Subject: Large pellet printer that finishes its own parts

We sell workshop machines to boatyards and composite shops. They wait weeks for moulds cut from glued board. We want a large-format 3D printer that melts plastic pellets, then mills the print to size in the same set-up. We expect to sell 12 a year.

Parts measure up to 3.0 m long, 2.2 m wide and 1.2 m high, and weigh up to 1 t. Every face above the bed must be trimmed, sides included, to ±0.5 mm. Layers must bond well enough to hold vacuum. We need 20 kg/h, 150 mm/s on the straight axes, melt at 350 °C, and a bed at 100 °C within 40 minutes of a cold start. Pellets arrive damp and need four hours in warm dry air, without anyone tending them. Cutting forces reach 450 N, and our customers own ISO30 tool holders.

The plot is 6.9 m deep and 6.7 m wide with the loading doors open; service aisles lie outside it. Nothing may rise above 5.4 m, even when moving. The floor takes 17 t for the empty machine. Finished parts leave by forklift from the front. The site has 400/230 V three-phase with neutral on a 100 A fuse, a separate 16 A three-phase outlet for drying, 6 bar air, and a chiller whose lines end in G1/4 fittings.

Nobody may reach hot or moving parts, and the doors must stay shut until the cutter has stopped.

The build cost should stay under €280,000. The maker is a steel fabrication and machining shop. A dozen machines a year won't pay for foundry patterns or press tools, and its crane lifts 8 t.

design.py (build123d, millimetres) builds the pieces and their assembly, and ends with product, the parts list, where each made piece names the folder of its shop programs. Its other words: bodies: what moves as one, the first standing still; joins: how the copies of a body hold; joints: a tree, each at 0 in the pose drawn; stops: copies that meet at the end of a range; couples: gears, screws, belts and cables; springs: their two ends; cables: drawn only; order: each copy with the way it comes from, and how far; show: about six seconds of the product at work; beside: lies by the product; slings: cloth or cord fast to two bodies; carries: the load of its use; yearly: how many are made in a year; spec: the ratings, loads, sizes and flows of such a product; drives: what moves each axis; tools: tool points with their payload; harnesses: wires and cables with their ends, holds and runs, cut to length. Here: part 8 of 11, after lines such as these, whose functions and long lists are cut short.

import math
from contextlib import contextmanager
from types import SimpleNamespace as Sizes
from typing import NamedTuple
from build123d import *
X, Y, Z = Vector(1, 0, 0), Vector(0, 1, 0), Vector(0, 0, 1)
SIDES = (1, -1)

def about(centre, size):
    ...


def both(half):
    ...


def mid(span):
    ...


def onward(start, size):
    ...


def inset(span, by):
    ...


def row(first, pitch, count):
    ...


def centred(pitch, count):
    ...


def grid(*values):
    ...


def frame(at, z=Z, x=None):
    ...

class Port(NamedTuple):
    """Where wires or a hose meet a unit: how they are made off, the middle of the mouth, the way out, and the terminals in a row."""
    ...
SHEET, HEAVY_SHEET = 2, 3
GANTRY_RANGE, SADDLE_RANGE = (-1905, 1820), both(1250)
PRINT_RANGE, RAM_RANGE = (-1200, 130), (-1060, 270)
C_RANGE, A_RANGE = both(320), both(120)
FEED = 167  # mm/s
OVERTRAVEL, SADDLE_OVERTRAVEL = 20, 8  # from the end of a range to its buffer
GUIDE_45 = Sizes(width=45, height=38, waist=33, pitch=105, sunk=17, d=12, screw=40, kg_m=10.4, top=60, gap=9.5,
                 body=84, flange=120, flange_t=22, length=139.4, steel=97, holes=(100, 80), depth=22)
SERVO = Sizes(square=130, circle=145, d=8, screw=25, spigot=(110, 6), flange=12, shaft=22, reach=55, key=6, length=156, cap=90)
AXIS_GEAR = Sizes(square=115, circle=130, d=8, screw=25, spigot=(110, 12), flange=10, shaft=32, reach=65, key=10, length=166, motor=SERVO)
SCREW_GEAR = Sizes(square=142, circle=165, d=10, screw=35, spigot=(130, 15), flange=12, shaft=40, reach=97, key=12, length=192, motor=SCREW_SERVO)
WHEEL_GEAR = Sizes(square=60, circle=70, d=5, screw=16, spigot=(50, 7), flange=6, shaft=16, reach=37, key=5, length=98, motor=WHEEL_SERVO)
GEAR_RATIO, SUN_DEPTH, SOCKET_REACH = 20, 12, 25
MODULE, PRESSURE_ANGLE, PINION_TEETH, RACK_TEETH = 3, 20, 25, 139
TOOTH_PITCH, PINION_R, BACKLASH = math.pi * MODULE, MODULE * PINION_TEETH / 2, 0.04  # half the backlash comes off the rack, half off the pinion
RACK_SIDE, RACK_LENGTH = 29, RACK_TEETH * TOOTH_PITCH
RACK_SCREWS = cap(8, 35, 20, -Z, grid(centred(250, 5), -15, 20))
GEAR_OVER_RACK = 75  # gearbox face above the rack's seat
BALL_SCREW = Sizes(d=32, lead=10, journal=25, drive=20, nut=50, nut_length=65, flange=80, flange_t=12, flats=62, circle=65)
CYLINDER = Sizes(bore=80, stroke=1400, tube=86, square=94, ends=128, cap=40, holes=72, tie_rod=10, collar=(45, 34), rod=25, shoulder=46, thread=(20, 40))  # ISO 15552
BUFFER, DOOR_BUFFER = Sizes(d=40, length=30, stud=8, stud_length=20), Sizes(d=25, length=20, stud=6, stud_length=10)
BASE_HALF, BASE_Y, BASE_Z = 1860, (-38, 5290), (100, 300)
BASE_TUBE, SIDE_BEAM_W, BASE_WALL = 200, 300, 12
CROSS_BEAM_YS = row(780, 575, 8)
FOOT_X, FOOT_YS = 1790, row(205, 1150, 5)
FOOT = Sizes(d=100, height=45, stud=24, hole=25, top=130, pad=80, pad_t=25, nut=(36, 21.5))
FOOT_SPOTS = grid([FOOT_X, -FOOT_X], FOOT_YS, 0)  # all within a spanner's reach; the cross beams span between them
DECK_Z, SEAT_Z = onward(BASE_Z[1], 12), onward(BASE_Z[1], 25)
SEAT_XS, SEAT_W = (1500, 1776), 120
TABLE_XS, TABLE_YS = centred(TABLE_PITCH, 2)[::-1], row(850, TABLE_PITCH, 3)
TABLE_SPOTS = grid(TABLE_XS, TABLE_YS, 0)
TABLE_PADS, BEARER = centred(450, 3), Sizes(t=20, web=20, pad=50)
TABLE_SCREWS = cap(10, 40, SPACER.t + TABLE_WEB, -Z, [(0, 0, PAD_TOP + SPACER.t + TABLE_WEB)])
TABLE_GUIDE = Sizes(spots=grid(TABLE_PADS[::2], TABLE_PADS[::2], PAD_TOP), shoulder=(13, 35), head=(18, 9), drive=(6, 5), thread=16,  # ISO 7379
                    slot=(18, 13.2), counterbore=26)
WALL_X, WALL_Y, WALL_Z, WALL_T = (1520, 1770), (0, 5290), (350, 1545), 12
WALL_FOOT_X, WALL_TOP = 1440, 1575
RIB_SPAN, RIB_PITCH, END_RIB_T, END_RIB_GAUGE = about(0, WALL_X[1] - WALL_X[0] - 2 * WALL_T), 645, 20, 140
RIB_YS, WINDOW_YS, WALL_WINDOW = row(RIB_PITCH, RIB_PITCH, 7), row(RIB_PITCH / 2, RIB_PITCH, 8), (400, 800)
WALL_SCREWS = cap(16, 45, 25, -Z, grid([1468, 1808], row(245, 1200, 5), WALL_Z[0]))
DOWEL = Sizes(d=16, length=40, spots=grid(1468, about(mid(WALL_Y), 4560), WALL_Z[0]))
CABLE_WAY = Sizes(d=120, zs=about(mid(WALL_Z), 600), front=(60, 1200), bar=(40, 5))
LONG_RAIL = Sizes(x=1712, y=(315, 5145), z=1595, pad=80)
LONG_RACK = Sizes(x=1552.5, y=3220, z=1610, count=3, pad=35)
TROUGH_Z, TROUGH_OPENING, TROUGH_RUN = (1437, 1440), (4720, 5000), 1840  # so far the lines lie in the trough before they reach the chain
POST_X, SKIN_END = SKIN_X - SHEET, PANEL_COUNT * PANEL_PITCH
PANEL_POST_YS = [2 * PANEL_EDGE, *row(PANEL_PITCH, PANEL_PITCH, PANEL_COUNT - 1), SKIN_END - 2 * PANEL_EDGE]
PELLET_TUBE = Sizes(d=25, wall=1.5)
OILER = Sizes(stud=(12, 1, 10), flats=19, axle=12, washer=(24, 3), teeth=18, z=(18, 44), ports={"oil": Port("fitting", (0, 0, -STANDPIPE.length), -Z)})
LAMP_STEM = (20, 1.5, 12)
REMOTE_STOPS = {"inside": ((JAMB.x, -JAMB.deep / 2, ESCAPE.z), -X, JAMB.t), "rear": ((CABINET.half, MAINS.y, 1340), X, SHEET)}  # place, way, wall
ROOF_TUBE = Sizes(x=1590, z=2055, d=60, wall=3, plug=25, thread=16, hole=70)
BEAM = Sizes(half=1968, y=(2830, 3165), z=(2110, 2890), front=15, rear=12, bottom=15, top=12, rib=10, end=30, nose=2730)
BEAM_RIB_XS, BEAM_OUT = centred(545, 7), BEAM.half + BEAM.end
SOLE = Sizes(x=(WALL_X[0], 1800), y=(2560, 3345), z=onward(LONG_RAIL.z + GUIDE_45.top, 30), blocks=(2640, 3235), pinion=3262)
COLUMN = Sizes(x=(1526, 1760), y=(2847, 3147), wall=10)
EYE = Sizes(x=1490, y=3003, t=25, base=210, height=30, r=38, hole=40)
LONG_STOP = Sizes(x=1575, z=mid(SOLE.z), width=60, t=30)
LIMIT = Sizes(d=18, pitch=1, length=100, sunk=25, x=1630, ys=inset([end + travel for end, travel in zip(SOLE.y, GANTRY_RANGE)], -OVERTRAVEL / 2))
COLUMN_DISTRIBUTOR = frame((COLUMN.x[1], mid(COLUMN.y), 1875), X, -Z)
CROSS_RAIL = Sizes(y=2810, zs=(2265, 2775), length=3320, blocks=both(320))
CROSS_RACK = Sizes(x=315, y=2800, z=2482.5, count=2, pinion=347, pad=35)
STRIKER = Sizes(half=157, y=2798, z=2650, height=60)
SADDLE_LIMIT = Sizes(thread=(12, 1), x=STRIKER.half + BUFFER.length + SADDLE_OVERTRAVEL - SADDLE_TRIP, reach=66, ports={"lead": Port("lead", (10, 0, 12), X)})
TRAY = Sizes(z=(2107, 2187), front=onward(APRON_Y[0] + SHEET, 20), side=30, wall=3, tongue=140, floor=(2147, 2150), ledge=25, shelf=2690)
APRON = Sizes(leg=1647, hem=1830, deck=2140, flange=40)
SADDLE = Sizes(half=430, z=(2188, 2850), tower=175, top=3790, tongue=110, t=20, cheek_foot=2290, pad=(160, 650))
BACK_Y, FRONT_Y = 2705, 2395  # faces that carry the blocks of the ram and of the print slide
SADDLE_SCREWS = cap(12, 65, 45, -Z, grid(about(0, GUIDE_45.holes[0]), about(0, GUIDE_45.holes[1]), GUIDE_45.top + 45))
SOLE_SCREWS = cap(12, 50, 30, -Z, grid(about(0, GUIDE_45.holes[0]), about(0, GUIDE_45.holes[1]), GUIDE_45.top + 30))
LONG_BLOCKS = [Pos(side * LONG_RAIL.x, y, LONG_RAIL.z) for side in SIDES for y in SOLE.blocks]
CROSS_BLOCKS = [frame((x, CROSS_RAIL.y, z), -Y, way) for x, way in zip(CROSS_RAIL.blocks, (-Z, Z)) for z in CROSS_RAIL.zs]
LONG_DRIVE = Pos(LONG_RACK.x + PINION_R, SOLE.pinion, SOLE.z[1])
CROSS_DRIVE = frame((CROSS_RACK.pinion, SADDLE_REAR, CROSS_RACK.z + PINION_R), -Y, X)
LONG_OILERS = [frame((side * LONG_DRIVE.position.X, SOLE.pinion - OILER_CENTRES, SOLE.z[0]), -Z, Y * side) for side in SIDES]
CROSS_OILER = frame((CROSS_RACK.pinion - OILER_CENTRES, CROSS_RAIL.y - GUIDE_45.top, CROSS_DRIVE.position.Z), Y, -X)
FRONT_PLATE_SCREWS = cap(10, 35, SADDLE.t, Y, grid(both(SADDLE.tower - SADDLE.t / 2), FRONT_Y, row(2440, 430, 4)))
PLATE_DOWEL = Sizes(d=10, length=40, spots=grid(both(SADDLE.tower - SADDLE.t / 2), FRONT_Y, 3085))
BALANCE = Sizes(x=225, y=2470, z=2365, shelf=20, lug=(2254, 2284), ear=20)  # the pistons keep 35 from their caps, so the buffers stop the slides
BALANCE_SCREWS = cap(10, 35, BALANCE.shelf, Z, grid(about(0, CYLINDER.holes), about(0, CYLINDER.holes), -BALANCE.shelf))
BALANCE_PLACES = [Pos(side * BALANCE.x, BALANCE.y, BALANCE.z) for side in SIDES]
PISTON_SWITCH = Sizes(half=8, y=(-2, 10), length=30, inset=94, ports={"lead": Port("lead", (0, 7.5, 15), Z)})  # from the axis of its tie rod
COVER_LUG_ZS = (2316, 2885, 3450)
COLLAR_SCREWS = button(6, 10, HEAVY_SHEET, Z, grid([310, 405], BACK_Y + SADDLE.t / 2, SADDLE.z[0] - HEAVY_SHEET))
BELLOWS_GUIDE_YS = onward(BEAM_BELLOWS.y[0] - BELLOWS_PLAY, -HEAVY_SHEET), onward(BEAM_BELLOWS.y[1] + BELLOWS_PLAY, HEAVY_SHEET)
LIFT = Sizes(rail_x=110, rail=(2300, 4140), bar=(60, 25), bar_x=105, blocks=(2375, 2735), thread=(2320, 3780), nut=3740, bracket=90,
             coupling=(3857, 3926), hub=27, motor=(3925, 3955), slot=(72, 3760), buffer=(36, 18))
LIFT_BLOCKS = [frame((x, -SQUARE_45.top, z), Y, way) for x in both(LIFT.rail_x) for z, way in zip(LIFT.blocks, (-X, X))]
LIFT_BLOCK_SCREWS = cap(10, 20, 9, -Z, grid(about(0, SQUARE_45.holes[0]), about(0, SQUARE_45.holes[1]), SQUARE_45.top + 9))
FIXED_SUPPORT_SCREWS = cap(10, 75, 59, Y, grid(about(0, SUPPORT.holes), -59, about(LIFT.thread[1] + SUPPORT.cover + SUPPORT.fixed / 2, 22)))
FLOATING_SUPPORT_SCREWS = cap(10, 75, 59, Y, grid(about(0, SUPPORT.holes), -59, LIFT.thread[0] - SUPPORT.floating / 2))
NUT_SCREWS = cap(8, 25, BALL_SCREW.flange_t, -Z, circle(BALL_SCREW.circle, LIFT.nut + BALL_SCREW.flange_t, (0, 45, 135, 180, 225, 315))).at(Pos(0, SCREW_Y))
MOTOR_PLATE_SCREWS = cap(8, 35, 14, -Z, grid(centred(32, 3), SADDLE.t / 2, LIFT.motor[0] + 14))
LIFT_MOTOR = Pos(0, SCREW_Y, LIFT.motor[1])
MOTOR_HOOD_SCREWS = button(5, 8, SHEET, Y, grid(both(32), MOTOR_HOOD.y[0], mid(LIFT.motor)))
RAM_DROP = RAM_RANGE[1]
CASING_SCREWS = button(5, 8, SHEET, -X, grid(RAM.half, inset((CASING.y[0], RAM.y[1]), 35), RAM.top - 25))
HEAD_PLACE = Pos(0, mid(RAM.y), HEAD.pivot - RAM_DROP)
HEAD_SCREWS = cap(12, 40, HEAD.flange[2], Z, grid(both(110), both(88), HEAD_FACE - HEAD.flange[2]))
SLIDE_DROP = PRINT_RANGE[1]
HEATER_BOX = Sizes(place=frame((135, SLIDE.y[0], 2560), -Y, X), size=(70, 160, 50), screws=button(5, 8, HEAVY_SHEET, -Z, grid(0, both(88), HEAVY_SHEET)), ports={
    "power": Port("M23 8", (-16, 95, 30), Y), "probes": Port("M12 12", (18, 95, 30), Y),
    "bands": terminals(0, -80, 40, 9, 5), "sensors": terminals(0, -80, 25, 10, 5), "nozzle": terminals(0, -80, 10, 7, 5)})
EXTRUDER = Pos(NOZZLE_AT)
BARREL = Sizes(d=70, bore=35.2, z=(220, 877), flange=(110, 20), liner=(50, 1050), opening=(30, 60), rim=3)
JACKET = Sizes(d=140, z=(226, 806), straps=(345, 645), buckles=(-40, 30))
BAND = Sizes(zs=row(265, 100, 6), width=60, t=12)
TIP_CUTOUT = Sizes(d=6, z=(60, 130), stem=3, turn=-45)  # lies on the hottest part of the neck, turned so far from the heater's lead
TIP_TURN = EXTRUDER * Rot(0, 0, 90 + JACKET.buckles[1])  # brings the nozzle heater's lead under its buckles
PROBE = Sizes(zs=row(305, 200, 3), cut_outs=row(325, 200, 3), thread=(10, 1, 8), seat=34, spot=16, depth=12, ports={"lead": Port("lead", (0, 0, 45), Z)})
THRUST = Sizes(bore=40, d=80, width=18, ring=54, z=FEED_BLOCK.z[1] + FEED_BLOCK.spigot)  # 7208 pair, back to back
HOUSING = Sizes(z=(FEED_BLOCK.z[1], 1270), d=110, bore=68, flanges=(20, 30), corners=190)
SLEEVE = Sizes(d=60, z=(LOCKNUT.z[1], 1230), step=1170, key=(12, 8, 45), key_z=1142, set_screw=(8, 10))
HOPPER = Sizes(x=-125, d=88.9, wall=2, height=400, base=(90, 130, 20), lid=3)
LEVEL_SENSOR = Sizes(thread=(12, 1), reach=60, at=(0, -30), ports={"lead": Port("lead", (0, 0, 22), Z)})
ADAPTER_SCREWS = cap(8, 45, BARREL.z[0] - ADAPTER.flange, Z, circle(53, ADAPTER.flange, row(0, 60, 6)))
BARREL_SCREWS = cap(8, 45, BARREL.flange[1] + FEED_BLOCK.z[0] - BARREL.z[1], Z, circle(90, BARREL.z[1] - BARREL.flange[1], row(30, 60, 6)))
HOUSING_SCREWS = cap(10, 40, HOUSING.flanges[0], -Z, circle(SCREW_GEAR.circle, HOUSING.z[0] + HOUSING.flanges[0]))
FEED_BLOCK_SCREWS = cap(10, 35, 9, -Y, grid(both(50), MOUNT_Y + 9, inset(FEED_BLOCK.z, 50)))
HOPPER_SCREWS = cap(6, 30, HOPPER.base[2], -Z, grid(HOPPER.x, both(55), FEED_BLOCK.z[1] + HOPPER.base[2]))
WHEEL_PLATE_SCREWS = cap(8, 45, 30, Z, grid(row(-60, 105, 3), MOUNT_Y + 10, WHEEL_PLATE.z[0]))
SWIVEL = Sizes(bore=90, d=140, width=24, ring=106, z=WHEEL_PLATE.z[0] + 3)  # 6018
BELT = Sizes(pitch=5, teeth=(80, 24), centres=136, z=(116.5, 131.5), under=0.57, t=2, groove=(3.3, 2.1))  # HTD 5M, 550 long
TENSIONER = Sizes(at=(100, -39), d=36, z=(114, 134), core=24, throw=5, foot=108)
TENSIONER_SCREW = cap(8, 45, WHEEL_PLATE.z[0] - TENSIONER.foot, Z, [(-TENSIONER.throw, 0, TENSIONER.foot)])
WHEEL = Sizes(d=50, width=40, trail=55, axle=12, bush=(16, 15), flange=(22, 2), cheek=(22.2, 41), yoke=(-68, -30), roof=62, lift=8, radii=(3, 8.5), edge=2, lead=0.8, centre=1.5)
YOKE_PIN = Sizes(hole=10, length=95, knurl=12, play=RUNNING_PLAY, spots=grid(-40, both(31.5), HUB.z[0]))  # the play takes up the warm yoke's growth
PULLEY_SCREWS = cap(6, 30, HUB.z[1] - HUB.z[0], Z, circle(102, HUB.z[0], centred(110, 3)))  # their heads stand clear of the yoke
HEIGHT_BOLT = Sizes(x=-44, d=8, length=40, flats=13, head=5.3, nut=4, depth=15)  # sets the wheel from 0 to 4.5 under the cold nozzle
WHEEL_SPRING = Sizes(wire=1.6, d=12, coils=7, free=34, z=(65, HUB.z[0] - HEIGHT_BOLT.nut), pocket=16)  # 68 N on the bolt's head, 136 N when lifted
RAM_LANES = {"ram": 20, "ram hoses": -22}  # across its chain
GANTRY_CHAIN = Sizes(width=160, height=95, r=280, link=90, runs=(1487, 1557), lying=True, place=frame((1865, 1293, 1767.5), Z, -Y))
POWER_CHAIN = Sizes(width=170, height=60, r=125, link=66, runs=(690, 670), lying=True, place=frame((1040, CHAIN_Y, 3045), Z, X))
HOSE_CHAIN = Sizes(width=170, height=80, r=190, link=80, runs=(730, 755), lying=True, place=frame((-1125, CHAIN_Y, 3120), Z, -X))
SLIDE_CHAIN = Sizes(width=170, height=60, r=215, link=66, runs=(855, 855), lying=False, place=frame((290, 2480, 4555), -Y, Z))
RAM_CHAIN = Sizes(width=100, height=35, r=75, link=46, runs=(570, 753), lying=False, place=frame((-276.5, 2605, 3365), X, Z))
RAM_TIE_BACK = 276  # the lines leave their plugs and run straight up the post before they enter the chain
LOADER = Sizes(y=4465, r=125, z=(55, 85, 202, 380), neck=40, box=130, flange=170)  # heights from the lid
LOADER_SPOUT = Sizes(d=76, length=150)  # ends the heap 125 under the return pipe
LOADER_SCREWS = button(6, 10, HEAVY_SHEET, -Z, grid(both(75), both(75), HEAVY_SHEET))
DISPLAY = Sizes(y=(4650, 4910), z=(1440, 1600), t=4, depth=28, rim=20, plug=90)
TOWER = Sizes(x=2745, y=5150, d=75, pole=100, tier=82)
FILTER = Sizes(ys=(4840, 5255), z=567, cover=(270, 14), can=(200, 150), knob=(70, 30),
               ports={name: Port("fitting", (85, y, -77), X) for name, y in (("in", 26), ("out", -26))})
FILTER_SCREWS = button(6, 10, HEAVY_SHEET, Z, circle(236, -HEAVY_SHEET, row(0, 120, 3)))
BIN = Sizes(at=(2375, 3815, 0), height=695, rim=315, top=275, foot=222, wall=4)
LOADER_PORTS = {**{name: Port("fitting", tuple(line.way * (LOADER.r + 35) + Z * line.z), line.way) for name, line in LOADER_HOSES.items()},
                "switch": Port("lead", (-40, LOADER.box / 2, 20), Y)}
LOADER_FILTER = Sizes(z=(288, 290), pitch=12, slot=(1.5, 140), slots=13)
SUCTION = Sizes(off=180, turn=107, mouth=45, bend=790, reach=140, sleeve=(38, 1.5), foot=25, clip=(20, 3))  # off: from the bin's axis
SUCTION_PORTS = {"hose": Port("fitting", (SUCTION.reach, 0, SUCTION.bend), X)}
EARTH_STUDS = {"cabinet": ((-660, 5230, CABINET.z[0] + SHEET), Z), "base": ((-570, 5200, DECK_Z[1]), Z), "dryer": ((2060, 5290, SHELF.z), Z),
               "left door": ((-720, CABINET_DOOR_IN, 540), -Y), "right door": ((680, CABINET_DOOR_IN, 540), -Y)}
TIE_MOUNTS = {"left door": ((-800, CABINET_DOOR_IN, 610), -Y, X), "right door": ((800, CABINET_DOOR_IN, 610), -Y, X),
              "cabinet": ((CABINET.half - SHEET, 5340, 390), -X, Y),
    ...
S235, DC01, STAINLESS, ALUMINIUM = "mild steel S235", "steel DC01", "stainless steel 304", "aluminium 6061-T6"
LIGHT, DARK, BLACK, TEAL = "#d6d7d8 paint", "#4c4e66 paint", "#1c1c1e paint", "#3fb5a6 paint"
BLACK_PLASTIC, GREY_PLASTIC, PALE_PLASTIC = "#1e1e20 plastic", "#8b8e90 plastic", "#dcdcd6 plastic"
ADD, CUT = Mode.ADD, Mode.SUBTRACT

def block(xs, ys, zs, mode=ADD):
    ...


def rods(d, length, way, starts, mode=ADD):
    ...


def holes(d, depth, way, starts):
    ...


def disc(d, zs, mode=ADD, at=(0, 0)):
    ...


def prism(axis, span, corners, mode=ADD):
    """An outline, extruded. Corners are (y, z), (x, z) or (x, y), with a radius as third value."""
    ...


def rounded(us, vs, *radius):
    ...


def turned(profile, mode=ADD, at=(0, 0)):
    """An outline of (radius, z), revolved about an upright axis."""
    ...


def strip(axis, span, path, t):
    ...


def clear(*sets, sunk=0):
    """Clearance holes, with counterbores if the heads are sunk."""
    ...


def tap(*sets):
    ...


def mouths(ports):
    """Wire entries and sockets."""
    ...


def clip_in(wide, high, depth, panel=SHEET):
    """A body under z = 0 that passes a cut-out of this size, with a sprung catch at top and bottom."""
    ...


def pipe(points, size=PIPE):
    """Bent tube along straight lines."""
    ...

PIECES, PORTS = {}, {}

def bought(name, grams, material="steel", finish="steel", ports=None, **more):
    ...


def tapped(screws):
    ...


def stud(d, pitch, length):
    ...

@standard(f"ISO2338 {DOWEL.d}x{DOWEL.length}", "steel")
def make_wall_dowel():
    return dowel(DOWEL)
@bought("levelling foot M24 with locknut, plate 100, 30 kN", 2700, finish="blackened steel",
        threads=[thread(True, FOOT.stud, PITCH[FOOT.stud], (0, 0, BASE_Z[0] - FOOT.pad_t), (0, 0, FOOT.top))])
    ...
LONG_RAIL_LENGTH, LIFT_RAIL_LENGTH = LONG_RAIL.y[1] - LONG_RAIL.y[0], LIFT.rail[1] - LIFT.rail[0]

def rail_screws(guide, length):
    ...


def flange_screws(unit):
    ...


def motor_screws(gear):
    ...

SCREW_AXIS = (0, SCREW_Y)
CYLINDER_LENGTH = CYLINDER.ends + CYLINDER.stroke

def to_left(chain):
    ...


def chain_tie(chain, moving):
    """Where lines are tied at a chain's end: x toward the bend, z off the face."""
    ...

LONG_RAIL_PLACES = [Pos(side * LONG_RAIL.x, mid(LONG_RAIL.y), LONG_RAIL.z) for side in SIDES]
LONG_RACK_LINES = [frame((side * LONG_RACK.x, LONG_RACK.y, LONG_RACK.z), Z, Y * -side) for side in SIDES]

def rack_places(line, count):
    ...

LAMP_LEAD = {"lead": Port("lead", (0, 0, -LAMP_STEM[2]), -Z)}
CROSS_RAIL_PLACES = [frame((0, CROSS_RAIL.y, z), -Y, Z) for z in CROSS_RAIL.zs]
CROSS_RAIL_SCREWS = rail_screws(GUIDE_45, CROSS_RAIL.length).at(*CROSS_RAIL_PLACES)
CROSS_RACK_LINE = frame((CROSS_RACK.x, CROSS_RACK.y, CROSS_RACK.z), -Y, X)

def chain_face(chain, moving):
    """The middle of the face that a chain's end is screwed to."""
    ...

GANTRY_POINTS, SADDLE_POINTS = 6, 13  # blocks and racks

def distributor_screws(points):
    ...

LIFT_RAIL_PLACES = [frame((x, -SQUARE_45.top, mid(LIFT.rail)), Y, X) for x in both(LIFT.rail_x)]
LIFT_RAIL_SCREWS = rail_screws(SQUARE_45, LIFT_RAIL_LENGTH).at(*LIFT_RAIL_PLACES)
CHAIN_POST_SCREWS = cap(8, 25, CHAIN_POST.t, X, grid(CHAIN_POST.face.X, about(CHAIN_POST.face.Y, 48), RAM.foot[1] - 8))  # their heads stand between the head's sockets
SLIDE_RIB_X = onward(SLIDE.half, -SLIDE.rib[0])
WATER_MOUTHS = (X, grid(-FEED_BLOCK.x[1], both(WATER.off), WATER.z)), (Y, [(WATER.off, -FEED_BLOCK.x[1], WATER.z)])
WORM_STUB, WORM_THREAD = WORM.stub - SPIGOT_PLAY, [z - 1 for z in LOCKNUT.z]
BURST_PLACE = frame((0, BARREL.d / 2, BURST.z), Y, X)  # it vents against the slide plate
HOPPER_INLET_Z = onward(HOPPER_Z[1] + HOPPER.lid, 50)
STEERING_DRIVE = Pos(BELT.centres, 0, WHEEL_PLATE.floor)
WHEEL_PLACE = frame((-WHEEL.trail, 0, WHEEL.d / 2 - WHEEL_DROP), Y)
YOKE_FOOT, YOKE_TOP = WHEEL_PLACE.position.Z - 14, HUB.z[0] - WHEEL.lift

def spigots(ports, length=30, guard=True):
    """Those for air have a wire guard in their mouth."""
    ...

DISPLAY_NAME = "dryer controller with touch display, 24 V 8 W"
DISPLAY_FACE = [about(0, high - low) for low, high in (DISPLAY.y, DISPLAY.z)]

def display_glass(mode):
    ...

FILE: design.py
@bought(DISPLAY_NAME, 750, "ABS", BLACK_PLASTIC, {"link": Port("pluggable 3.81 4", (DISPLAY.plug, 0, -DISPLAY.depth), -Z, 4, 3.81)})
def make_dryer_controller():
    with BuildPart() as case:
        prism(Z, (0, DISPLAY.t), rounded(*DISPLAY_FACE, 4))
        clip_in(*[2 * (half - DISPLAY.rim) for _, half in DISPLAY_FACE], DISPLAY.depth)
        display_glass(CUT)
        mouths(PORTS["Dryer controller"])
    return case.part


@bought(DISPLAY_NAME, 95, "glass", "#c9d0d2 plastic")
def make_dryer_display():
    with BuildPart() as glass:
        display_glass(ADD)
    return glass.part


@bought("vacuum hopper loader, 9 litres, with filter, outlet spout 76 x 150, flap and its reed switch 24 V", 5400, STAINLESS, LIGHT, LOADER_PORTS)
def make_vacuum_loader():
    (box, neck, belly, top), r = LOADER.z, LOADER.r
    with BuildPart() as loader:
        prism(Z, (0, HEAVY_SHEET), rounded(about(0, LOADER.flange), about(0, LOADER.flange), 8))
        prism(Z, (0, box), rounded(about(0, LOADER.box), about(0, LOADER.box), 6))
        turned([(0, box), (LOADER.neck, box), (LOADER.neck, neck), (r, belly), (r, top - 14), (r + 5, top - 12), (r + 5, top, 4), (0, top)])
        block(about(0, LOADER.box - 8), about(0, LOADER.box - 8), (HEAVY_SHEET, box - 2), CUT)
        disc(LOADER_SPOUT.d, (-LOADER_SPOUT.length, 0))
        disc(LOADER_SPOUT.d - 2 * SHEET, (-LOADER_SPOUT.length, HEAVY_SHEET), CUT)
        turned([(0, HEAVY_SHEET), (LOADER.neck - 2, HEAVY_SHEET), (LOADER.neck - 2, neck + 1), (r - 2, belly + 1), (r - 2, top - 2), (0, top - 2)], CUT)
        disc(2 * r - 2, LOADER_FILTER.z)  # the filter keeps the pellets from the vacuum line
        with Locations(*grid(centred(LOADER_FILTER.pitch, LOADER_FILTER.slots), 0, mid(LOADER_FILTER.z))):
            Box(*LOADER_FILTER.slot, 2 * SHEET, mode=CUT)
        spigots({"out": LOADER_PORTS["Vacuum"]}, 39)
        inlet = LOADER_PORTS["Pellet"]
        rods(PELLET_TUBE.d, 60, -inlet.out, [inlet.at])
        holes(PELLET_TUBE.d - 2 * PELLET_TUBE.wall, 60, -inlet.out, [inlet.at])
        clear(LOADER_SCREWS)
    return loader.part


@bought("air filter housing with cartridge and hand cover", 3300, "aluminium", LIGHT, FILTER.ports, threads=tapped(FILTER_SCREWS))
def make_dryer_filter():
    (cover, thick), (can, deep), (knob, high) = FILTER.cover, FILTER.can, FILTER.knob
    with BuildPart() as housing:
        turned([(0, -deep), (can / 2, -deep), (can / 2, 0), (cover / 2, 0), (cover / 2, thick, 6), (12, thick), (12, thick + high / 2),
                (knob / 2, thick + high / 2, 4), (knob / 2, thick + high, 4), (0, thick + high)])
        block((60, can), both(can), (-deep, -HEAVY_SHEET), CUT)
        with BuildSketch(Plane.XY.offset(2 - deep)):
            Circle(can / 2 - 2)
            with Locations((58 + can / 2, 0)):
                Rectangle(can, can, mode=CUT)
        extrude(amount=deep - 2 - HEAVY_SHEET, mode=CUT)
        spigots(FILTER.ports, 25)
        tap(FILTER_SCREWS)
    return housing.part


TOWER_NAME = "signal tower, three tiers, 24 V 6 W, stem M20"


@bought(TOWER_NAME, 250, "aluminium", "aluminium", LAMP_LEAD, threads=stud(*LAMP_STEM))
def make_tower_pole():
    with BuildPart() as pole:
        turned([(0, 0), (20, 0), (20, TOWER.pole - 10), (TOWER.d / 2, TOWER.pole), (0, TOWER.pole)])
        disc(LAMP_STEM[0], (-LAMP_STEM[2], 0))
    return pole.part


def tower_tier(level):
    with BuildPart() as tier:
        disc(TOWER.d, onward(TOWER.pole + level * TOWER.tier, TOWER.tier))
        chamfer(tier.edges().filter_by(GeomType.CIRCLE), 2)
    return tier.part


@bought(TOWER_NAME, 150, "PC", "#d8502a plastic")
def make_red_tier():
    return tower_tier(0)


@bought(TOWER_NAME, 150, "PC", "#5fe04a plastic")
def make_green_tier():
    return tower_tier(1)


@bought(TOWER_NAME, 150, "PC", "#d8cc3c plastic")
def make_yellow_tier():
    return tower_tier(2)


@bought("polyethylene bin, 130 litres", 5200, "HDPE", "#5661cf plastic")
def make_pellet_bin():
    top, wall = BIN.height, BIN.wall
    with BuildPart() as part:
        turned([(0, 0), (BIN.foot, 0, 16), (BIN.top, top - wall, 10), (BIN.rim - wall, top - wall, 10), (BIN.rim - wall, top - 24), (BIN.rim, top - 24),
                (BIN.rim, top, 14), (BIN.top - wall, top, 14), (BIN.foot - wall, wall, 12), (0, wall)])
    return part.part


@bought("suction lance 25 for pellets, with air sleeve and rim clip", 1750, STAINLESS, "stainless steel", SUCTION_PORTS)
def make_suction_lance():
    """Air comes down the sleeve and takes the pellets into the tube's mouth, however deep it stands in them."""
    (d, wall), (wide, t), top, rim = SUCTION.sleeve, SUCTION.clip, BIN.height, BIN.rim - SUCTION.off
    with BuildPart() as lance:
        pipe([(0, 0, SUCTION.mouth), (0, 0, SUCTION.bend), SUCTION_PORTS["hose"].at], PELLET_TUBE)
        turned(rounded((d / 2 - wall, d / 2), (SUCTION.foot, top + t)))
        for side in SIDES:
            for zs in ((BIN.wall, SUCTION.mouth + 30), onward(top, -30)):  # webs; the lower ones stand on the bin's floor
                block(about(0, t), (side * (PELLET_TUBE.d / 2 - 1), side * (d / 2 - 1)), zs)
        strip(Y, about(0, wide), [(d / 2 - wall, top), (rim, top), (rim, top - 30)], t)
    return lance.part


# ======================================================================================== Putting it together
# Each call places copies, gives them to a body and enters a step of the order of assembly.

PLACES, BODIES, JOINS, JOINTS, COUPLES, DRIVES, STOPS, SLINGS, SPRINGS = {}, {"frame": []}, [], [], [], [], [], [], []
NOW = Sizes(body="frame", steps=[])
HERE = Location()


@contextmanager
def body(name):
    outer, NOW.body = NOW.body, name
    yield
    NOW.body = outer


@contextmanager
def group(name, way, travel, **more):
    """What is put inside is built aside, and then brought in as one."""
    outer, NOW.steps = NOW.steps, []
    yield
    outer.append({"group": name, "steps": NOW.steps})
    NOW.steps = outer
    step([f"@{name}"], way, travel, **more)


def numbers(vector):
    return [round(v, 4) + 0 for v in vector]


def step(names, way, travel, then=None, **more):
    if not NOW.steps:
        how = {}
    elif isinstance(way, str):
        how = {"in_place": way}
    elif then:
        how = {"path": [numbers(move) for move in (Vector(way) * travel, *(then if isinstance(then, list) else [then]))]}
    else:
        how = {"from": numbers(way), "travel": travel}
    NOW.steps.append({"put": names, **how, **more})
    return names


def copies(name, places=HERE, on=None):
    places = places if isinstance(places, list) else [places]
    names = [f"{name}-{len(PLACES.setdefault(name, [])) + k + 1}" for k in range(len(places))]
    PLACES[name] += places
    BODIES.setdefault(on or NOW.body, []).extend(names)
    return names


def put(name, places=HERE, way=Z, travel=100, then=None):
    return step(copies(name, places), way, travel, then)


def join(kind, names, *others):
    """Joins copies to each list of others, sharing the longer list out evenly over the shorter."""
    for other in others:
        count = max(len(names), len(other))
        JOINS.extend([other[k * len(other) // count], names[k * len(names) // count], kind] for k in range(count))
    return names


def weld(name, places, way, *others, travel=100):
    return join("weld", put(name, places, way, travel), *others)


def fasten(*sets, singly=False, room=1, then=None):
    """Screws that point the same way go in at one step, unless they stand around something."""
    for screws in sets:
        size = f"M{screws.d}x{screws.length}"
        name, steps = f"{screws.head} screw {size}", {}
        PIECES[name] = {"bought": f"{'ISO4762' if screws.head == 'Cap' else 'ISO7380'} {size}", "finish": "blackened steel"}
        for k, (seat, way) in enumerate(screws.seats):
            steps.setdefault((k * singly, *numbers(-way)), []).append(frame(seat, -way))
        for (_, *way), places in steps.items():
            step(copies(name, places), way, screws.length + room, then)


def pair(x=None, y=None, z=None):
    """The right and left places of a piece that is drawn on the right and is symmetric about the plane given."""
    return [HERE, Pos(-2 * x, 0, 0) if x is not None else Pos(0, 2 * y, 0) * Rot(0, 0, 180) if y is not None else Pos(0, 0, 2 * z) * Rot(0, 180, 0)]


def hands():
    """For the right and the left side: its number, its word, the way outward, and what brings a set of screws there."""
    return (0, "Right", X, lambda screws: screws), (1, "Left", -X, lambda screws: screws.left)


def joint(name, kind, on, moves, at, axis, span=None, **more):
    JOINTS.append({"name": name, "type": kind, "on": on, "moves": moves, "at": numbers(at), "axis": numbers(axis),
                   **({"range": list(span)} if span else {}), **more})


def spins(name, place):
    joint(name, "hinge", NOW.body, name, place.position, Plane(place).z_dir)


def gearing(follows, leader, ratio, between):
    COUPLES.append({"follows": follows, "drive": leader, "ratio": round(ratio, 7), "between": between, "unit": True})


def drive(name, by, rated, peak, speed, brake=False):
    DRIVES.append({"joint": name, "by": by, "rated": rated, "peak": peak, "speed": speed, "brake": brake})


def geared_motor(kind, gear, place, output, turn=HERE):
    """Puts a gearbox, whose shaft belongs to the body output, and its motor. Gives the copies of both."""
    way, motor_place, rotor_body = Plane(place).z_dir, place * Pos(0, 0, gear.length), f"{output} rotor"
    box = step(copies(f"{kind} gearbox", place) + copies(f"{kind} gearbox shaft", place * turn, output)
               + copies(f"{kind} gearbox hub", place, rotor_body), way, gear.reach + 5)
    motor = step(copies(f"{kind} motor", motor_place) + copies(f"{kind} motor shaft", motor_place, rotor_body), way, gear.motor.reach + 5)
    join("press", box[2:], motor[1:])  # a keyed push fit
    fasten(motor_screws(gear).at(place))
    spins(rotor_body, motor_place)
    return box, motor


def mesh(line, racks, at, along):
    """For a drive pinion at this point: the angle that brings it into mesh, its degrees a mm along the axis, and its rack."""
    plane = Plane(line)
    run = plane.to_local_coords(at).X + len(racks) * RACK_LENGTH / 2
    return -90 - math.degrees(run % TOOTH_PITCH / PINION_R), -along.dot(plane.x_dir) * math.degrees(1 / PINION_R), racks[int(run / RACK_LENGTH)]


def rack_drive(name, axis_name, along, line, racks, at, felt):
    """A pinion with its gearbox and motor, in mesh with a line of racks and with its felt pinion."""
    plane = Plane(line)
    place = line * Pos(plane.to_local_coords(at).X, PINION_R, GEAR_OVER_RACK)
    angle, ratio, rack = mesh(line, racks, at, along)
    turn = Rot(0, 0, angle)
    with group(f"{name} drive", plane.z_dir, GEAR_OVER_RACK + 5):
        box, motor = geared_motor("Axis", AXIS_GEAR, place, name, turn)
        pinion = join("press", step(copies("Pinion", place * turn, name), -plane.z_dir, 50), box[1:2])
    fasten(flange_screws(AXIS_GEAR).at(place), singly=True, room=40)
    spins(name, place)
    gearing(name, axis_name, ratio, pinion + [rack])
    gearing(f"{name} rotor", axis_name, GEAR_RATIO * ratio, [box[2], box[0]])
    COUPLES.append({"follows": f"{name} oiler", "drive": name, "ratio": round(-PINION_TEETH / OILER.teeth, 7), "between": [felt, *pinion]})
    return motor


def fit_oiler(name, along, line, racks, at, seat):
    """A felt pinion on its axle, turned so that it meshes with the drive pinion at this point."""
    plane, angle = Plane(line), mesh(line, racks, at, along)[0]
    place, toward = line * Pos(plane.to_local_coords(seat.position)), 180 * ((seat.position - at).dot(plane.x_dir) < 0)
    turn = Rot(0, 0, toward + 180 + (180 - (angle - toward) * PINION_TEETH) / OILER.teeth)
    _, felt = step(copies("Rack oiler", seat) + copies("Oiling pinion", place * turn, f"{name} oiler"), Plane(seat).z_dir, 60)
    spins(f"{name} oiler", place)
    return felt


STUDS, MOUNTS, BRIDGES, BUTTONS = {}, {}, {}, {}


def weld_stud(name, on):
    at, way = EARTH_STUDS[name]
    STUDS[name], = weld("Earth stud", frame(at, way, -Y if way == Z else Z), way, on, travel=30)


def stick_mount(name, on, travel=20, then=None):
    at, way, along = TIE_MOUNTS[name]
    MOUNTS[name], = join("glue", put("Tie mount", frame(at, way, along), way, travel, then), on)


def weld_bridge(name, chain, on, left=False, back=0):
    """At that end of a chain which has no tongue of its own, or so far back from it."""
    shift = to_left(chain) if left else Pos(0, RAM_LANES.get(name, 0), 0)
    place = shift * chain_tie(chain, not chain.lying) * Pos(-back, 0, 0)
    BRIDGES[name] = *weld("Tie bridge", place, Plane(place).z_dir, on, travel=30), chain, place, shift * chain_tie(chain, chain.lying), back


def fit_gland(name, at, out, then=None, wall=SHEET, outside=None):
    put(name, frame(at, out), out, 30, outside)
    put(f"{name} nut", frame(Vector(at) - out * wall, -out), -out, 30, then)


def fit_remote_stop(name, then=None):
    at, way, wall = REMOTE_STOPS[name]
    BUTTONS[name] = put("Emergency stop", frame(at, way, Z), way, 40)
    put("Ring nut", frame(Vector(at) - way * wall, -way), -way, 40, then)


def build_base():
    front = put("Base end beam")
    sides = weld("Base side beam", pair(x=BASE_HALF - SIDE_BEAM_W / 2), Z, front, travel=250)
    cross = weld("Base cross beam", [Pos(0, y, 0) for y in CROSS_BEAM_YS], Z, sides[:1], sides[1:], travel=250)
    rear = weld("Base end beam", pair(y=mid(BASE_Y))[1], Y, sides)
    weld("Foot bar", pair(x=FOOT_X), -Z, sides)
    weld("Skirt rail", pair(y=SKIN_END / 2), -Z, sides)
    decks = [weld("Deck plate", place, Z, front, rear, cross)[0] for place in pair(z=mid(DECK_Z))]
    outer = Pos(sum(SEAT_XS), 0, 0) * pair(y=mid(WALL_Y))[1]
    weld("Wall seat", pair(y=mid(WALL_Y)), Z, decks, front, rear)
    weld("Wall seat", [place * outer for place in pair(y=mid(WALL_Y))], Z, sides)
    weld("Table bearer", [Pos(x + dx, 0, 0) for x in TABLE_XS for dx in TABLE_PADS], Z, decks)
    weld("Heater duct", HERE, Z, decks)
    weld_stud("base", decks[1:])
    put("Levelling foot", [Pos(spot) for spot in FOOT_SPOTS], -Z, FOOT.top - FOOT.height)


GANTRY_BUFFERS = [(SOLE.y[0] + GANTRY_RANGE[0] - OVERTRAVEL - BUFFER.length, Y), (SOLE.y[1] + GANTRY_RANGE[1] + OVERTRAVEL + BUFFER.length, -Y)]


def build_wall(k, word, out, hand):
    side = out.X
    with group(f"{word.lower()} wall", Z, 100):
        foot = put("Wall foot", pair(z=(SEAT_Z[1] + WALL_Z[0]) / 2)[k])
        lining = weld(f"{word} wall lining", HERE, Z, foot)
        ribs = weld("Wall rib", [Pos(side * mid(WALL_X), y, 0) for y in RIB_YS], out, foot, lining, travel=500)
        if side > 0:
            weld("Cable bar", [Pos(mid(WALL_X), 0, z - CABLE_WAY.d / 2) for z in CABLE_WAY.zs], Y, ribs[:1], ribs[-1:], travel=WINDOW_YS[-1])
        ends = weld("Wall end rib", [Pos(side * mid(WALL_X), y, 0) for y in inset(WALL_Y, END_RIB_T / 2)], out, foot, lining, travel=500)
        if side > 0:
            weld("Fume duct", HERE, out, lining, travel=500)
        outer = weld("Wall outer plate", pair(x=WALL_X[1] - WALL_T / 2)[k], out, foot, ends, travel=250)
        top = weld("Wall top", pair(z=(WALL_Z[1] + WALL_TOP) / 2)[k], Z, lining, outer)
        weld("Long rail pad", pair(x=LONG_RAIL.x)[k], Z, top)
        weld("Long rack pad", pair(y=LONG_RACK.y)[k], Z, top)
        weld("Gantry stop", [frame((side * LONG_STOP.x, y, LONG_STOP.z), Z, way.cross(Z)) for y, way in GANTRY_BUFFERS], Z, top)
        posts = weld("Panel post", [Pos(0, y, 0) * pair(y=0)[k] for y in PANEL_POST_YS], out, foot)
        trough = weld("Chain trough", pair(z=mid(TROUGH_Z))[k], out, outer, posts, travel=250)
        weld_bridge(("gantry hoses", "gantry")[k], GANTRY_CHAIN, trough, k, TROUGH_RUN)
        weld("Waist panel", pair(x=POST_X + SHEET / 2)[k], out, posts)
    join("press", put("Wall dowel", [Pos(side * x, y, z - DOWEL.length) for x, y, z in DOWEL.spots]), foot)
    fasten(hand(WALL_SCREWS))
    if side > 0:
        put("Limit sensor", [Pos(spot) for spot in grid(LIMIT.x, LIMIT.ys, WALL_TOP)])
    put("Long rail", LONG_RAIL_PLACES[k])
    fasten(rail_screws(GUIDE_45, LONG_RAIL_LENGTH).at(LONG_RAIL_PLACES[k]))
    for y, way in GANTRY_BUFFERS:
        put("Buffer", frame((side * LONG_STOP.x, y, LONG_STOP.z), way), way, 30)
    return fit_racks(LONG_RACK_LINES[k], LONG_RACK.count)


def fit_racks(line, count):
    places = rack_places(line, count)
    racks = [put("Rack", place, Plane(line).z_dir)[0] for place in places]
    fasten(RACK_SCREWS.at(*places))
    return racks


def build_table():
    places = [Pos(x, y, z) * Rot(0, 0, 180 * (x < 0)) for x, y, z in TABLE_SPOTS]  # all leads lie toward the middle
    join("rests", put("Table insulation", places[1::len(TABLE_YS)]), *[[f"Table bearer-{k}", f"Table bearer-{k + 3}"] for k in (1, 2, 3)])
    spacers = put("Table spacer", [Pos(x + dx, y, 0) for x in TABLE_XS for dx in TABLE_PADS for y in TABLE_YS])
    join("glue", spacers, [f"Table bearer-{k + 1}" for k in range(len(PLACES["Table bearer"]))])
    for k, place in enumerate(places):
        with group(f"table zone {k + 1}", Z, 100):
            plate = put("Table plate", place)
            join("glue", put("Table heater", place, -Z), plate)
    fasten(TABLE_SCREWS.at(*places))
    put("Table shoulder screw", [place * Pos(at) for place in places for at in TABLE_GUIDE.spots], Z, 45)
    join("glue", put("Table seal"), [f"Table plate-{k + 1}" for k in range(len(places))])


def weld_beam():
    front = put("Beam front plate")
    bottom = weld("Beam bottom plate", HERE, Y, front)
    ribs = weld("Beam rib", [Pos(x, 0, 0) for x in BEAM_RIB_XS], Y, front, bottom, travel=350)
    top = weld("Beam top plate", HERE, Z, front, ribs)
    rear = weld("Beam rear plate", HERE, Y, top, bottom)
    for _, word, out, _ in hands():
        weld(f"{word} beam end", HERE, out, front, rear, top, bottom)
    weld("Cross rail pad", [Pos(0, 0, z - CROSS_RAIL.zs[0]) for z in CROSS_RAIL.zs], -Y, front)
    weld("Cross rack pad", HERE, -Y, front)
    weld("Saddle stop", [place * Pos(SADDLE_BUFFER) for place in pair(z=STRIKER.z)], -Y, front)
    weld("Lifting eye", [Pos(x, EYE.y, BEAM.z[1]) for x in both(EYE.x)], Z, top)
    weld("Gantry chain pad", pair(x=GANTRY_CHAIN.place.position.X), -Z, bottom)
    columns = weld("Gantry column", pair(y=mid(COLUMN.y)), -Z, bottom)
    soles = [weld(f"{word} gantry sole", HERE, -Z, columns[k:k + 1])[0] for k, word, _, _ in hands()]
    weld("Side screen", pair(x=APRON.leg - HEAVY_SHEET / 2), -Y, columns, soles, travel=350)
    shelf = weld("Beam shelf", HERE, -Y, front, travel=300)
    weld("Tray ledge", [frame((0, y, TRAY.floor[1]), -Y, X) for _, y in BELLOWS_GUIDE_YS], -Y, shelf, travel=300)
    weld_bridge("saddle", POWER_CHAIN, top)
    weld_bridge("saddle hoses", HOSE_CHAIN, top)


SADDLE_BUFFER = (SADDLE_RANGE[1] + STRIKER.half + SADDLE_OVERTRAVEL + BUFFER.length, STRIKER.y, STRIKER.z)


def build_gantry(long_racks):
    joint("gantry", "slide", "frame", "gantry", (0, mid(SOLE.y), LONG_RAIL.z), Y, GANTRY_RANGE)
    for place in reversed(LONG_BLOCKS):
        put("Flange block", place, -Y, place.position.Y - LONG_RAIL.y[0] + 80)
    with group("gantry", Z, 200):
        weld_beam()
        bushes = [frame(at, Y) for at in grid(both(ROOF_TUBE.x)[::-1], COLUMN.y[0], ROOF_TUBE.z)]
        join("snap", put("Roof tube bush", bushes, -Y, 30), ["Gantry column-1", "Gantry column-2"])
        felts = [fit_oiler(f"{word.lower()} pinion", Y, LONG_RACK_LINES[k], long_racks[k], LONG_DRIVE.position, LONG_OILERS[k]) for k, word, _, _ in hands()]
        put("Gantry oil distributor", COLUMN_DISTRIBUTOR, X)
        fasten(distributor_screws(GANTRY_POINTS).at(COLUMN_DISTRIBUTOR))
        put("Cross rail", CROSS_RAIL_PLACES, -Y)
        fasten(CROSS_RAIL_SCREWS)
        cross_racks = fit_racks(CROSS_RACK_LINE, CROSS_RACK.count)
        for place in CROSS_BLOCKS:
            step(copies("Flange block", place, "saddle"), X, CROSS_RAIL.length / 2 - place.position.X + 80)
        for k, _, out, _ in hands():
            put("Buffer", pair(z=STRIKER.z)[k] * frame(SADDLE_BUFFER, -X), -out, 30)
    fasten(SOLE_SCREWS.at(*LONG_BLOCKS))
    for k, word, out, _ in hands():
        motor = rack_drive(f"{word.lower()} pinion", "gantry", Y, LONG_RACK_LINES[k], long_racks[k], LONG_DRIVE.position, felts[k])
        join("glue", put("Strip brush", pair(x=APRON.leg + 2.5)[k], out, 30), [f"Side screen-{k + 1}"])
    drive("gantry", motor, 2 * RACK_FORCE, 4 * RACK_FORCE, FEED)  # both motors together, listed under the left one
    return cross_racks


RACK_FORCE = round(7.16 * GEAR_RATIO * 0.94 / (PINION_R / 1000), -1)
LIFT_FORCE = round(7.16 * 2 * math.pi * 0.9 / (BALL_SCREW.lead / 1000), -1)


def fit_lift_rails(place, slide):
    """Bars, nut bracket, rails and screws on the back of a slide."""
    weld("Lift rail bar", [place * side for side in pair(z=mid(LIFT.rail))], Y, slide)
    weld("Nut bracket", place, Y, slide)
    put("Lift rail", [place * side for side in LIFT_RAIL_PLACES], Y)
    fasten(LIFT_RAIL_SCREWS.at(place))


def fit_lift_blocks(place):
    for seat in LIFT_BLOCKS:
        step(copies("Square block", place * seat, "saddle"), Z, LIFT.rail[1] - seat.position.Z + 90)


def fit_floating_support(name, place):
    unit = step(copies("Floating support", place) + copies("Floating support bearing", place, f"{name} screw"), -Y, 100)
    fasten(FLOATING_SUPPORT_SCREWS.at(place))
    join("glue", put("Lift buffer", place * Pos(*SCREW_AXIS, LIFT.thread[0])), unit[:1])
    return unit[1:]


def fit_lift_drive(name, place, drop, floating, span):
    """Ball screw, fixed support, coupling and motor of a vertical axis."""
    turning = f"{name} screw"
    fasten(LIFT_BLOCK_SCREWS.at(*LIFT_BLOCKS).at(place))
    screw = step(copies("Ball screw", place, turning) + copies("Ball nut", place * Pos(0, 0, -drop), name), Z, 1900)
    with body(name):
        fasten(NUT_SCREWS.at(place * Pos(0, 0, -drop)))
    with group(f"{name} support", Z, 400):
        fixed = step(copies("Fixed support", place) + copies("Fixed support bearing", place, turning), Z, 0)
        join("glue", put("Lift buffer", place * Pos(*SCREW_AXIS, LIFT.thread[1] - LIFT.buffer[1]), -Z), fixed[:1])
    fasten(FIXED_SUPPORT_SCREWS.at(place))
    join("press", screw[:1], floating, fixed[1:])  # push fits, kept by the supports' own circlip and locknut
    step(copies("Coupling", place * Pos(SCREW_AXIS), turning), Z, 300)
    put("Lift motor plate", place, Z, 250)
    fasten(MOTOR_PLATE_SCREWS.at(place))
    motor = step(copies("Lift motor", place * LIFT_MOTOR) + copies("Lift motor shaft", place * LIFT_MOTOR, turning), Z, 300)
    fasten(flange_screws(SERVO).at(place * LIFT_MOTOR))
    put("Lift motor hood", place, Z, 250)
    fasten(MOTOR_HOOD_SCREWS.at(place))
    joint(name, "slide", "saddle", name, (place * LIFT_BLOCKS[0]).position, Z, span)
    spins(turning, place * LIFT_MOTOR)
    gearing(turning, name, -360 / BALL_SCREW.lead, screw)
    drive(name, motor, LIFT_FORCE, 3 * LIFT_FORCE, FEED, brake=True)


def build_ram(place):
    ram = put("Ram tube")
    weld("Ram foot", HERE, -Z, ram)
    fit_lift_rails(place * Pos(0, 0, -RAM_DROP), ram)
    fit_lift_blocks(place)


def build_milling_head():
    with group("ram chain post", -X, 100):
        post = put("Ram chain post")
        for name in RAM_LANES:
            weld_bridge(name, RAM_CHAIN, post, back=RAM_TIE_BACK)
    fasten(CHAIN_POST_SCREWS)
    head = step(copies("Head drive", HEAD_PLACE) + copies("Head fork", HEAD_PLACE, "fork") + copies("Spindle motor", HEAD_PLACE, "spindle motor")
                + copies("Spindle shaft", HEAD_PLACE, "spindle"), -Z, 300)
    fasten(HEAD_SCREWS.at(HEAD_PLACE))
    with body("spindle"):
        holder = join("press", put("Tool holder", HEAD_PLACE, -Z), head[3:])  # the drawbar's springs hold it in the taper
        join("press", put("Cutter", HEAD_PLACE, -Z), holder)  # the collet grips it all round
    lowered = {"ram": RAM_DROP - 700}  # the head swings once it is clear of the saddle and the print slide
    joint("c axis", "hinge", "ram", "fork", HEAD_PLACE.position, Z, C_RANGE, after=lowered)
    joint("a axis", "hinge", "fork", "spindle motor", HEAD_PLACE.position, X, A_RANGE, after=lowered)
    joint("spindle", "hinge", "spindle motor", "spindle", HEAD_PLACE.position, -Z)
    drive("c axis", head[:2], 250, 500, 60, brake=True)
    drive("a axis", head[1:3], 200, 400, 60, brake=True)
    drive("spindle", head[2:], 6.8, 8.2, 144000)

def build_extruder():
    with group("extruder", Z, 250):
        housing = put("Feed housing", EXTRUDER)
        for name, (way, starts) in zip(("Water fitting", "Water plug"), WATER_MOUTHS):
            put(name, [EXTRUDER * frame(start, -way) for start in starts], -way, 20)
        put("Heat barrier", EXTRUDER, -Z, 20)
        barrel = put("Barrel", EXTRUDER, -Z, 200)
        fasten(BARREL_SCREWS.at(EXTRUDER))
        join("press", put("Shaft seal", EXTRUDER), housing)
        with body("extruder screw"):
            screw = put("Extruder screw", EXTRUDER, Z, 900)
        for z in row(THRUST.z, THRUST.width, 2):
            place = EXTRUDER * Pos(0, 0, z)
            rings = step(copies("Thrust bearing inner ring", place, "extruder screw") + copies("Thrust bearing outer ring", place), Z, 120)
            join("press", rings[:1], screw)
        with body("extruder screw"):
            put("Bearing locknut", EXTRUDER)
            put("Screw key", EXTRUDER, X, 30)
            put("Drive sleeve", EXTRUDER)
            put("Set screw", EXTRUDER * frame((0, WORM_STUB / 2 + SLEEVE.set_screw[1], SLEEVE.key_z), Y), Y, 20)
        put("Bearing housing", EXTRUDER, Z, 220)
        fasten(HOUSING_SCREWS.at(EXTRUDER), singly=True)
        top = EXTRUDER * Pos(0, 0, HOUSING.z[1])
        box, motor = geared_motor("Extruder", SCREW_GEAR, top * Rot(0, 0, -90), "extruder screw", Rot(0, 0, 90))
        fasten(flange_screws(SCREW_GEAR).at(top), singly=True)
        for z in reversed(BAND.zs):
            heater = join("clamp", put("Barrel heater", EXTRUDER * Pos(0, 0, z), -Z, z - BARREL.z[0] + BAND.width), barrel)
        join("clamp", put("Barrel insulation", EXTRUDER, -Z, JACKET.z[1] - JACKET.z[0] + 10), heater)
        for name, zs in (("Thermocouple", PROBE.zs), ("Barrel cutout", PROBE.cut_outs)):
            put(name, [EXTRUDER * frame(seat, X, Y) for seat in grid(PROBE.seat, 0, zs)], X, 55)
        adapter = put("Nozzle adapter", EXTRUDER, -Z)
        fasten(ADAPTER_SCREWS.at(EXTRUDER))
        put("Rupture disc", EXTRUDER * BURST_PLACE, Y, 40)
        with group("nozzle heater", -Z, 160):
            coil, groove = put("Nozzle heater", TIP_TURN), TIP_TURN * Rot(0, 0, TIP_CUTOUT.turn)
            join("clamp", put("Nozzle cutout", groove, Plane(groove).y_dir, 18, Z * 140), coil)
        join("clamp", coil, adapter)
        put("Nozzle", EXTRUDER, -Z)
        with group("head hopper", -X, 120):
            part = put("Head hopper base", EXTRUDER)
            for name in ("Head hopper", "Head hopper lid", "Head hopper inlet"):
                part = weld(name, EXTRUDER * Pos(HOPPER.x, 0, 0), Z, part)
            put("Level sensor", EXTRUDER * Pos(HOPPER.x, 0, HOPPER_INLET_Z[0]) * Pos(LEVEL_SENSOR.at), Z, 120)
        fasten(HOPPER_SCREWS.at(EXTRUDER))
    fasten(FEED_BLOCK_SCREWS.at(EXTRUDER))
    spins("extruder screw", EXTRUDER)
    gearing("extruder screw rotor", "extruder screw", GEAR_RATIO, [box[2], box[1]])
    drive("extruder screw", motor, 270, 540, 600)


def build_steering():
    with group("steering unit", -Z, 250):
        plate = put("Wheel plate", EXTRUDER)
        place = EXTRUDER * Pos(0, 0, SWIVEL.z)
        rings = step(copies("Swivel bearing outer ring", place) + copies("Swivel bearing inner ring", place, "steering"), -Z, 50)
        join("press", rings[:1], plate)
        join("snap", put("Seat circlip", EXTRUDER, -Z, 20), plate)
        box, motor = geared_motor("Steering", WHEEL_GEAR, EXTRUDER * STEERING_DRIVE * Rot(0, 0, 180), "steering drive", Rot(0, 0, 180))
        fasten(flange_screws(WHEEL_GEAR).at(EXTRUDER * STEERING_DRIVE), singly=True, room=25)
        small = join("press", step(copies("Small pulley", EXTRUDER * Pos(BELT.centres, 0, 0), "steering drive"), -Z, 50), box[1:2])
        with body("steering"), group("wheel hub", -Z, 80):
            hub = put("Wheel hub", EXTRUDER)
            join("press", put("Yoke pin", [EXTRUDER * frame((x, y, z + YOKE_PIN.knurl - YOKE_PIN.length / 2), -Z) for x, y, z in YOKE_PIN.spots], -Z, 30), hub)
            large = put("Large pulley", EXTRUDER)
            fasten(PULLEY_SCREWS.at(EXTRUDER))
        join("press", hub, rings[1:])
        join("snap", step(copies("Hub circlip", EXTRUDER, "steering"), Z, 20), hub)
        belt = put("Steering belt", EXTRUDER, "wound")  # laid over the pulleys while it is slack
        idler = EXTRUDER * Pos(TENSIONER.at)
        _, *roller = step(copies("Tension eccentric", idler) + copies("Tension roller", idler, "tension roller"), -Y, 80)
        fasten(TENSIONER_SCREW.at(idler))
    fasten(WHEEL_PLATE_SCREWS.at(EXTRUDER))
    spins("steering", EXTRUDER)
    spins("steering drive", EXTRUDER * STEERING_DRIVE)
    COUPLES.append({"follows": "steering", "drive": "steering drive", "between": large + small, "belt": belt[0]})
    spins("tension roller", idler)
    COUPLES.append({"follows": "tension roller", "drive": "steering drive", "between": roller + small, "belt": belt[0], "crossed": True})
    gearing("steering drive rotor", "steering drive", GEAR_RATIO, [box[2], box[1]])
    drive("steering drive", motor, 23, 33, 900)


def build_pressure_wheel():
    def on_bolt(z, way=Z):
        return EXTRUDER * frame((HEIGHT_BOLT.x, 0, z), way, X)

    place, hub = EXTRUDER * WHEEL_PLACE, ["Wheel hub-1"]
    with body("steering"):
        put("Height locknut", on_bolt(WHEEL_SPRING.z[1]), -Z)
        spring, = put("Wheel spring", on_bolt(WHEEL_SPRING.z[0]), -Z)
        with body("yoke"), group("yoke", -Z, 100):
            yoke = put("Wheel yoke", EXTRUDER)
            for z, way in ((YOKE_FOOT, -Z), (YOKE_TOP, Z)):
                join("press", put("Yoke bush", [EXTRUDER * frame((x, y, z), way) for x, y, _ in YOKE_PIN.spots], way, 30), yoke)
        bolt = put("Height bolt", on_bolt(WHEEL.roof, -Z), -Z)
    with body("yoke"):
        with body("wheel"), group("wheel", -Z, 60):
            wheel = put("Pressure wheel", place)
            for side in SIDES:
                join("press", put("Wheel bush", place * frame(Z * side * WHEEL.width / 2, Z * side), Y * side, 30), wheel)
        join("press", put("Wheel axle", place, -Y, 70), yoke)
        joint("yoke", "slide", "steering", "yoke", (EXTRUDER * Pos(YOKE_PIN.spots[0])).position, Z, (0, WHEEL.lift))
        spins("wheel", place)
    STOPS.extend([{"joint": "yoke", "at": 0, "between": yoke + bolt}, {"joint": "yoke", "at": WHEEL.lift, "between": yoke + hub}])
    SPRINGS.append({"copy": spring, **{end: [name, numbers(on_bolt(z).position)] for end, name, z in zip(("from", "to"), ("yoke", "steering"), WHEEL_SPRING.z)}})


def build_print_slide(place):
    plate = put("Print slide plate")
    ribs = weld("Print slide rib", pair(x=mid(SLIDE_RIB_X)), -Y, plate)
    weld("Balance arm", HERE, Y, plate)
    for k, _, out, _ in hands():
        bracket = weld("Slide chain bracket", pair(z=chain_face(SLIDE_CHAIN, True).Z)[k], out, ribs[k:k + 1])
        weld_bridge(("print slide", "print slide hoses")[k], SLIDE_CHAIN, bracket, left=k)
    fit_lift_rails(place * Pos(0, 0, -SLIDE_DROP), plate)
    fit_lift_blocks(place)
    build_steering()
    build_extruder()
    build_pressure_wheel()
    put("Extruder terminal box", HEATER_BOX.place, -Y, 200)
    fasten(HEATER_BOX.screws.at(HEATER_BOX.place))


def build_saddle(cross_racks):
    rear, front = Pos(0, BACK_Y, 0), Pos(0, FRONT_Y, 0)
    joint("saddle", "slide", "gantry", "saddle", (0, CROSS_RAIL.y, mid(CROSS_RAIL.zs)), X, SADDLE_RANGE)
    with group("saddle", -Y, 200):
        back = put("Saddle back plate")
        cheeks = weld("Saddle cheek", pair(x=SADDLE.tower - SADDLE.t / 2), -Y, back)
        for name in ("Saddle pad", "Saddle drive pad", "Saddle striker"):
            weld(name, HERE, Y, back)
        weld("Saddle chain bracket", HERE, -Y, back)
        for k, _, out, _ in hands():
            weld("Cylinder shelf", pair(y=BALANCE.y)[k], out, cheeks[k:k + 1])
        felt = fit_oiler("saddle pinion", X, CROSS_RACK_LINE, cross_racks, CROSS_DRIVE.position, CROSS_OILER)
        put("Saddle limit sensor", [frame((x, BACK_Y, STRIKER.z), -Y, Z) for x in both(SADDLE_LIMIT.x)[::-1]], -Y, 80)
        motor = rack_drive("saddle pinion", "saddle", X, CROSS_RACK_LINE, cross_racks, CROSS_DRIVE.position, felt)
        floating = fit_floating_support("ram", rear)
        with body("ram"), group("ram", -Y, 350):
            build_ram(rear)
        with body("ram"):
            build_milling_head()
        fit_lift_drive("ram", rear, RAM_DROP, floating, RAM_RANGE)
        with body("ram"):
            with group("ram casing", Z, 420):
                weld("Ram casing back", HERE, Y, put("Ram casing"), travel=150)
            fasten(CASING_SCREWS.both)
        with group("print axis", -Y, 200):
            plate = put("Saddle front plate")
            for k, _, out, _ in hands():
                weld("Cover lug", [Pos(0, 0, z) * pair(z=0)[k] for z in COVER_LUG_ZS], out, plate)
            floating = fit_floating_support("print slide", front)
            with body("print slide"), group("print slide", -Y, 250):
                build_print_slide(front)
            fit_lift_drive("print slide", front, SLIDE_DROP, floating, PRINT_RANGE)
        join("press", put("Saddle dowel", [frame(at, Y) for at in PLATE_DOWEL.spots], -Y, PLATE_DOWEL.length + 1), plate)
        fasten(FRONT_PLATE_SCREWS)
        for place, slide, drop in zip(BALANCE_PLACES, ("print slide", "ram"), (SLIDE_DROP, RAM_DROP)):
            rod = place * Pos(0, 0, BALANCE.lug[1] - BALANCE.z - drop)
            cylinder = step(copies("Balance cylinder", place) + copies("Balance rod", rod, slide), Z, drop + 130)
            fasten(BALANCE_SCREWS.at(place))
            step(copies("Rod nut", rod * Location((0, 0, -CYLINDER.thread[1]), (0, 0, 30)), slide), -Z, 30)
            tie_rod = place * Pos(math.copysign(CYLINDER.holes / 2, -place.position.X), CYLINDER.holes / 2, 0)
            ends = [tie_rod * Location((0, 0, z), (0, turn, 0)) for z, turn in zip(inset((0, CYLINDER_LENGTH), PISTON_SWITCH.inset), (0, 180))]
            join("clamp", put("Slide limit sensor", ends, Y, 15), cylinder[:1])
        for _, word, _, hand in hands():
            put(f"{word} collar plate", HERE, X if word == "Right" else -X, 350)
            fasten(hand(COLLAR_SCREWS))
    fasten(*map(SADDLE_SCREWS.at, CROSS_BLOCKS))
    drive("saddle", motor, RACK_FORCE, 2 * RACK_FORCE, FEED)
